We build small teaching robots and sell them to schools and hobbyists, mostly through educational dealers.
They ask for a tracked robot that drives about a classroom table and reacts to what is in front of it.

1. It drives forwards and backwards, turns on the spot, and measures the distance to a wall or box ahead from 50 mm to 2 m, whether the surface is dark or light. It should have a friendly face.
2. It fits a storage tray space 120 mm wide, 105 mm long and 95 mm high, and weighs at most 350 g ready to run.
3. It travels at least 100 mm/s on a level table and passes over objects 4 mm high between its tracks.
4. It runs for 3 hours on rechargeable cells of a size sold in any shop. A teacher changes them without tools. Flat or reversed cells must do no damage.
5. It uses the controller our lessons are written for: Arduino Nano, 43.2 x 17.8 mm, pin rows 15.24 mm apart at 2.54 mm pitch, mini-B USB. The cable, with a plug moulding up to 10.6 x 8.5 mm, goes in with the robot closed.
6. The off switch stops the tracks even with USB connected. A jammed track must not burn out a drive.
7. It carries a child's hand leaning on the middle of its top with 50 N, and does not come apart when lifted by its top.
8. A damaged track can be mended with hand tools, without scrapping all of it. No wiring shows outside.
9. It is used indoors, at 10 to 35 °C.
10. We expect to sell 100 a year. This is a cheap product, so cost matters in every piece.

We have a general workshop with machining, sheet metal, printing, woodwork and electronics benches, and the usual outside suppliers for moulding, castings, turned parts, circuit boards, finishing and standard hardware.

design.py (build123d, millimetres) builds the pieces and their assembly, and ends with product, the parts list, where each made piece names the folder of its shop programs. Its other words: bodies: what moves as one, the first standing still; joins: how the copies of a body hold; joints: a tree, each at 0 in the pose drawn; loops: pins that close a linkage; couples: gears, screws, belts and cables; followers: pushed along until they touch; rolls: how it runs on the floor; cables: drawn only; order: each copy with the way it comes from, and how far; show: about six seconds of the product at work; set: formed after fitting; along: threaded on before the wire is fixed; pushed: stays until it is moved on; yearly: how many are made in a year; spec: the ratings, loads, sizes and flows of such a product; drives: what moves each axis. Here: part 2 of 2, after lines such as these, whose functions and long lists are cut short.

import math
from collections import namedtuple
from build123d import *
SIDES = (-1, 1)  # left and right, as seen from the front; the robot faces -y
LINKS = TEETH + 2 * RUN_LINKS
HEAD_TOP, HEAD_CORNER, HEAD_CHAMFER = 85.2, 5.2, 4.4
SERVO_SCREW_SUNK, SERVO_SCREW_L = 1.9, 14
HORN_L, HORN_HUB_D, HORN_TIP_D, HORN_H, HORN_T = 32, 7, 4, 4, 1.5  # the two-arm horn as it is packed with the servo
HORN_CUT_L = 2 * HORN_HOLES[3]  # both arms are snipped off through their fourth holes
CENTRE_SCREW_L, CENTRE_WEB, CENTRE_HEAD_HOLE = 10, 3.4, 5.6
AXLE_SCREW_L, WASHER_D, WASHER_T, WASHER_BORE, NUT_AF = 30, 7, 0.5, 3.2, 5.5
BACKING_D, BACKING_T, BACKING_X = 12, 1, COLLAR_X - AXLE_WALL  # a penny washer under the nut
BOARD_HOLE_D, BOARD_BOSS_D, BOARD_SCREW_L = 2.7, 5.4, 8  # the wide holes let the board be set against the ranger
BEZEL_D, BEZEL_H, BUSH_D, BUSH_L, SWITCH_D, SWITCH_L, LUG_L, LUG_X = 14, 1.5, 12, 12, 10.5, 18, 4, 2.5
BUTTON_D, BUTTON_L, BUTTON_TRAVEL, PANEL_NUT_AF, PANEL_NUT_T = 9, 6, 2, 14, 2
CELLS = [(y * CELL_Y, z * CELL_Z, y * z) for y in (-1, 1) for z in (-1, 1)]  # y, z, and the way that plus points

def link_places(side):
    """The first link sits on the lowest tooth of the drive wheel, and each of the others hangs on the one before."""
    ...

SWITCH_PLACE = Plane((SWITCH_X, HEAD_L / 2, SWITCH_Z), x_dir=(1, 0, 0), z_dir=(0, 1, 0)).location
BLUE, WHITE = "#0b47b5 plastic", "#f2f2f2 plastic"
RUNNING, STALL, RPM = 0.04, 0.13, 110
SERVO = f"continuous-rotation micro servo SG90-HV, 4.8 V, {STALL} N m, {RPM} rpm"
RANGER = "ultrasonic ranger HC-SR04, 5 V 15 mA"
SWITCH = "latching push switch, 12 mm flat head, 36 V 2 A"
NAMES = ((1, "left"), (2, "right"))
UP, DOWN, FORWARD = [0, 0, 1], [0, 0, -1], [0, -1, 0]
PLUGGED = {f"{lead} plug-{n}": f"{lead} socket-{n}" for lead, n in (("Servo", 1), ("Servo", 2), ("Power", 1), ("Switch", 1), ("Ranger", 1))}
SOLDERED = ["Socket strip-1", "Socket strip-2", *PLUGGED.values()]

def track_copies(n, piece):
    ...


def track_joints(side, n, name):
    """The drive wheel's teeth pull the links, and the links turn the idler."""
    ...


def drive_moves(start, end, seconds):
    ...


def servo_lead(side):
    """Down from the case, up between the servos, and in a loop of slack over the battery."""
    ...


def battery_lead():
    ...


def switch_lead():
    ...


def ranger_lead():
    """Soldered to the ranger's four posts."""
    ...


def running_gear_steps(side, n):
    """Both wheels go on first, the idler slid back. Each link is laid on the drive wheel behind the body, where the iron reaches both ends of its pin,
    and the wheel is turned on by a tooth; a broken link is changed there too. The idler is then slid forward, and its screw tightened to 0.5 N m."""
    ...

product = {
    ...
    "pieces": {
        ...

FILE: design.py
        "Servo output": {"bought": SERVO, "material": "acetal (POM)", "finish": WHITE, "grams": 0.5},
        "Servo horn": {"bought": f"two-arm servo horn, 21-tooth spline, {HORN_L} long as packed with the servo, snipped to {HORN_CUT_L:g}", "material": "PA6", "finish": WHITE, "grams": 0.3},
        "Servo screw": {"bought": f"TAPPING 2x{SERVO_SCREW_L}"},
        "Centre screw": {"bought": f"TAPPING 2x{CENTRE_SCREW_L}"},
        "Board screw": {"bought": f"TAPPING 2x{BOARD_SCREW_L}"},
        "Axle screw": {"bought": f"ISO7045 M3x{AXLE_SCREW_L}"},
        "Axle washer": {"bought": "ISO7089 M3"},
        "Backing washer": {"bought": f"penny washer M3, {WASHER_BORE} x {BACKING_D} x {BACKING_T}", "material": "mild steel S235", "finish": "zinc steel", "grams": 0.8},
        "Axle nut": {"bought": "ISO10511 M3"},
        "Battery holder": {"bought": "battery holder for 4 AA cells, two by two, with spring clips and leads", "material": "PP", "finish": "black plastic", "grams": 11},
        "Cell": {"bought": "CELL AA", "grams": 26},  # NiMH, 1.2 V, 2000 mAh
        "Ranger board": {"bought": RANGER, "material": "FR4", "finish": "#1a4f9c paint", "grams": 4.5},
        "Ranger can": {"bought": RANGER, "material": "aluminium", "finish": "aluminium", "grams": 1.8},
        "Ranger mesh": {"bought": RANGER, "material": "PA6", "finish": "black plastic", "grams": 0.2},
        "Nano": {"bought": "Arduino Nano v3 controller, 5 V", "material": "FR4", "finish": "#12558c paint", "grams": 6},
        "Socket strip": {"bought": "socket strip 1 x 15, 2.54", "material": "PA6", "finish": "black plastic", "grams": 1},
        "Servo socket": {"bought": "JST B3B-XH-A socket, 3 A", "material": "PA6", "finish": "#ece6d2 plastic", "grams": 0.4},
        "Servo plug": {"bought": "JST XHP-3 plug, 3 A", "material": "PA6", "finish": "#ece6d2 plastic", "grams": 0.3},  # crimped onto the servo's shortened lead
        "Switch socket": {"bought": "JST B2B-PH-K-S socket, 2 A", "material": "PA6", "finish": "#ece6d2 plastic", "grams": 0.15},
        "Switch plug": {"bought": "JST PHR-2 plug, 2 A", "material": "PA6", "finish": "#ece6d2 plastic", "grams": 0.1},
        "Power socket": {"bought": "JST B2B-XH-A socket, 3 A", "material": "PA6", "finish": "#ece6d2 plastic", "grams": 0.3},
        "Power plug": {"bought": "JST XHP-2 plug, 3 A", "material": "PA6", "finish": "#ece6d2 plastic", "grams": 0.2},
        "Ranger socket": {"bought": "JST B4B-XH-A socket", "material": "PA6", "finish": "#ece6d2 plastic", "grams": 0.5},
        "Ranger plug": {"bought": "JST XHP-4 plug", "material": "PA6", "finish": "#ece6d2 plastic", "grams": 0.4},
        "Switch": {"bought": SWITCH, "material": "aluminium", "finish": "aluminium", "grams": 4, "threads": [{"male": True, "d": BUSH_D, "pitch": 0.75, "from": [0, 0, 0], "to": [0, 0, -BUSH_L]}]},
        "Switch button": {"bought": SWITCH, "material": "aluminium", "finish": "aluminium", "grams": 0.6},
        "Switch nut": {"bought": "panel nut M12 x 0.75, 14 across flats", "material": "brass", "finish": "chrome", "grams": 1,
                       "threads": [{"male": False, "d": BUSH_D, "pitch": 0.75, "from": [0, 0, 0], "to": [0, 0, PANEL_NUT_T]}]},
    },
    "bodies": {
        "chassis": ["Body-1"],
        **{f"{name} drive wheel": [f"Drive wheel-{n}", f"Servo horn-{n}", f"Servo output-{n}", f"Centre screw-{n}"] for n, name in NAMES},
        **{f"{name} idler wheel": [f"Idler wheel-{n}"] for n, name in NAMES},
        **{f"{name} link {k}": list(pair) for n, name in NAMES for k, pair in enumerate(zip(track_copies(n, "Track link"), track_copies(n, "Track pin")), 1)},
        "button": ["Switch button-1"],
    },
    "joins": [
        ["Head-1", "Body-1", "snap"],
        *[[f"Cell-{n}", "Battery holder-1", "snap"] for n in range(1, 5)],
        # A pin sits in the fork between its two melted heads, and the next link's tongue turns on it
        *[[f"Track pin-{n}", f"Track link-{n}", "stake"] for n in range(1, 2 * LINKS + 1)],
        *[[copy, "Carrier board-1", "solder"] for copy in SOLDERED],
        *[["Nano-1", f"Socket strip-{n}", "press"] for n in (1, 2)],
        *[[plug, socket, "press"] for plug, socket in PLUGGED.items()],
    ],
    "joints": [
        *[joint for side, (n, name) in zip(SIDES, NAMES) for joint in track_joints(side, n, name)],
        {"name": "power", "type": "slide", "on": "chassis", "moves": "button", "at": list(SWITCH_PLACE.position), "axis": [0, -1, 0], "range": [0, BUTTON_TRAVEL]},
    ],
    "drives": [{"joint": f"{name} drive", "by": [f"Servo case-{n}", f"Servo output-{n}"], "rated": RUNNING, "peak": STALL, "speed": RPM * 6} for n, name in NAMES],
    # The drive wheel's teeth stand in the links' windows and move the chain 12.5 mm a tooth; the links push the idler's teeth
    "couples": [{"follows": f"{name} track", "drive": f"{name} drive", "ratio": 1, "between": [track_copies(n, "Track link")[0], f"Drive wheel-{n}"]} for n, name in NAMES],
    "loops": [{"between": [f"{name} link {LINKS}", f"{name} link 1"], "at": list(link_places(side)[0].position), "axis": [1, 0, 0]} for side, (_, name) in zip(SIDES, NAMES)],
    "followers": [{"joint": f"{name} idler", "between": [f"Idler wheel-{n}", *track_copies(n, "Track link")], "pushed": True} for n, name in NAMES],
    "rolls": {"along": FORWARD, "wheels": []},  # no wheel meets the floor: it runs on the treads, 100 mm a wheel turn
    # Servo rail: 4 NiMH cells, 4.8 V, 1.5 A with both servos stalled: battery lead > J1 > fuse F1, 1.6 A > J2 and the switch lead > power switch, which stops both drives > Q1.
    # Below 4.0 V the detector U2 turns Q1 off, and with it both rails, before a cell can reverse. Cells put in the wrong way round trip F1 through the diode D2.
    # Logic rail: 5 V, 50 mA from the Nano's regulator, which U1 feeds with 7.8 V from the servo rail; or from USB, which U1's diode keeps from the cells and the servos.
    # Left servo: its own driver; lead to J3, pulses from Nano pin D2. Right servo: lead to J4, pulses from pin D3. No brakes or encoders.
    # Both return through the shunt R4, read on pin A3: over 0.6 A for a second is a jammed track, and the program stops them.
    # Ranger: four wires to J5, logic rail, trigger pin D8, echo pin D9. Buzzer on the board: pin D13.
    "cables": [*servo_lead(-1), *servo_lead(1), *battery_lead(), *switch_lead(), *ranger_lead()],
    "order": [
        {"put": ["Body-1"]},
        *[step for side, (n, _) in zip(SIDES, NAMES) for step in running_gear_steps(side, n)],
        {"group": "battery", "steps": [
            {"put": ["Battery holder-1"]},
            *[{"put": [f"Cell-{n}"], "from": [0, 0, math.copysign(1, z)], "travel": 20} for n, (y, z, way) in enumerate(CELLS, 1)]]},
        {"put": ["@battery"], "from": UP, "travel": 45},
        {"group": "carrier", "steps": [
            {"put": ["Carrier board-1"]},
            {"put": SOLDERED, "from": DOWN, "travel": 10},
            {"put": ["Nano-1"], "from": DOWN, "travel": 15}]},
        {"group": "head", "steps": [
            {"put": ["Head-1"]},
            {"put": ["Ranger board-1", "Ranger can-1", "Ranger can-2", "Ranger mesh-1", "Ranger mesh-2"], "path": [[0, 13, 0], [0, 0, -60]]},
            {"put": ["@carrier"], "from": DOWN, "travel": 60},
            {"put": [f"Board screw-{n}" for n in range(1, 5)], "from": DOWN, "travel": 55},
            {"put": ["Switch-1", "Switch button-1"], "from": [0, 1, 0], "travel": 25},
            {"put": ["Switch nut-1"], "path": [[0, -20, 0], [0, 0, -50]]},
            # The head is held beside the body while the servos' and the battery's leads are plugged in
            {"put": list(PLUGGED), "from": DOWN, "travel": 50}]},
        {"put": ["@head"], "from": UP, "travel": 35},
    ],
    "show": [
        {"move": {"power": BUTTON_TRAVEL}, "seconds": 0.3}, {"move": {"power": 0}, "seconds": 0.2},
        *drive_moves(0, 7, 1.8), {"move": {"power": 0}, "seconds": 0.4},
        *drive_moves(7, 1, 1.5), {"move": {"power": 0}, "seconds": 0.3}, *drive_moves(1, 7, 1.5),
    ],
    "spec": {
        "grams": 275,
        "volts": 4.8, "watts": 2.5, "run_hours": 3, "size": [107, None, 85],
        "loads": [
            *[{"joint": f"{name} drive", "newton_metres": STALL} for _, name in NAMES],
            {"on": "Head-1", "newtons": 50, "way": DOWN, "at": [0, 0, HEAD_TOP]},  # a hand that leans on it
        ],
    },
}
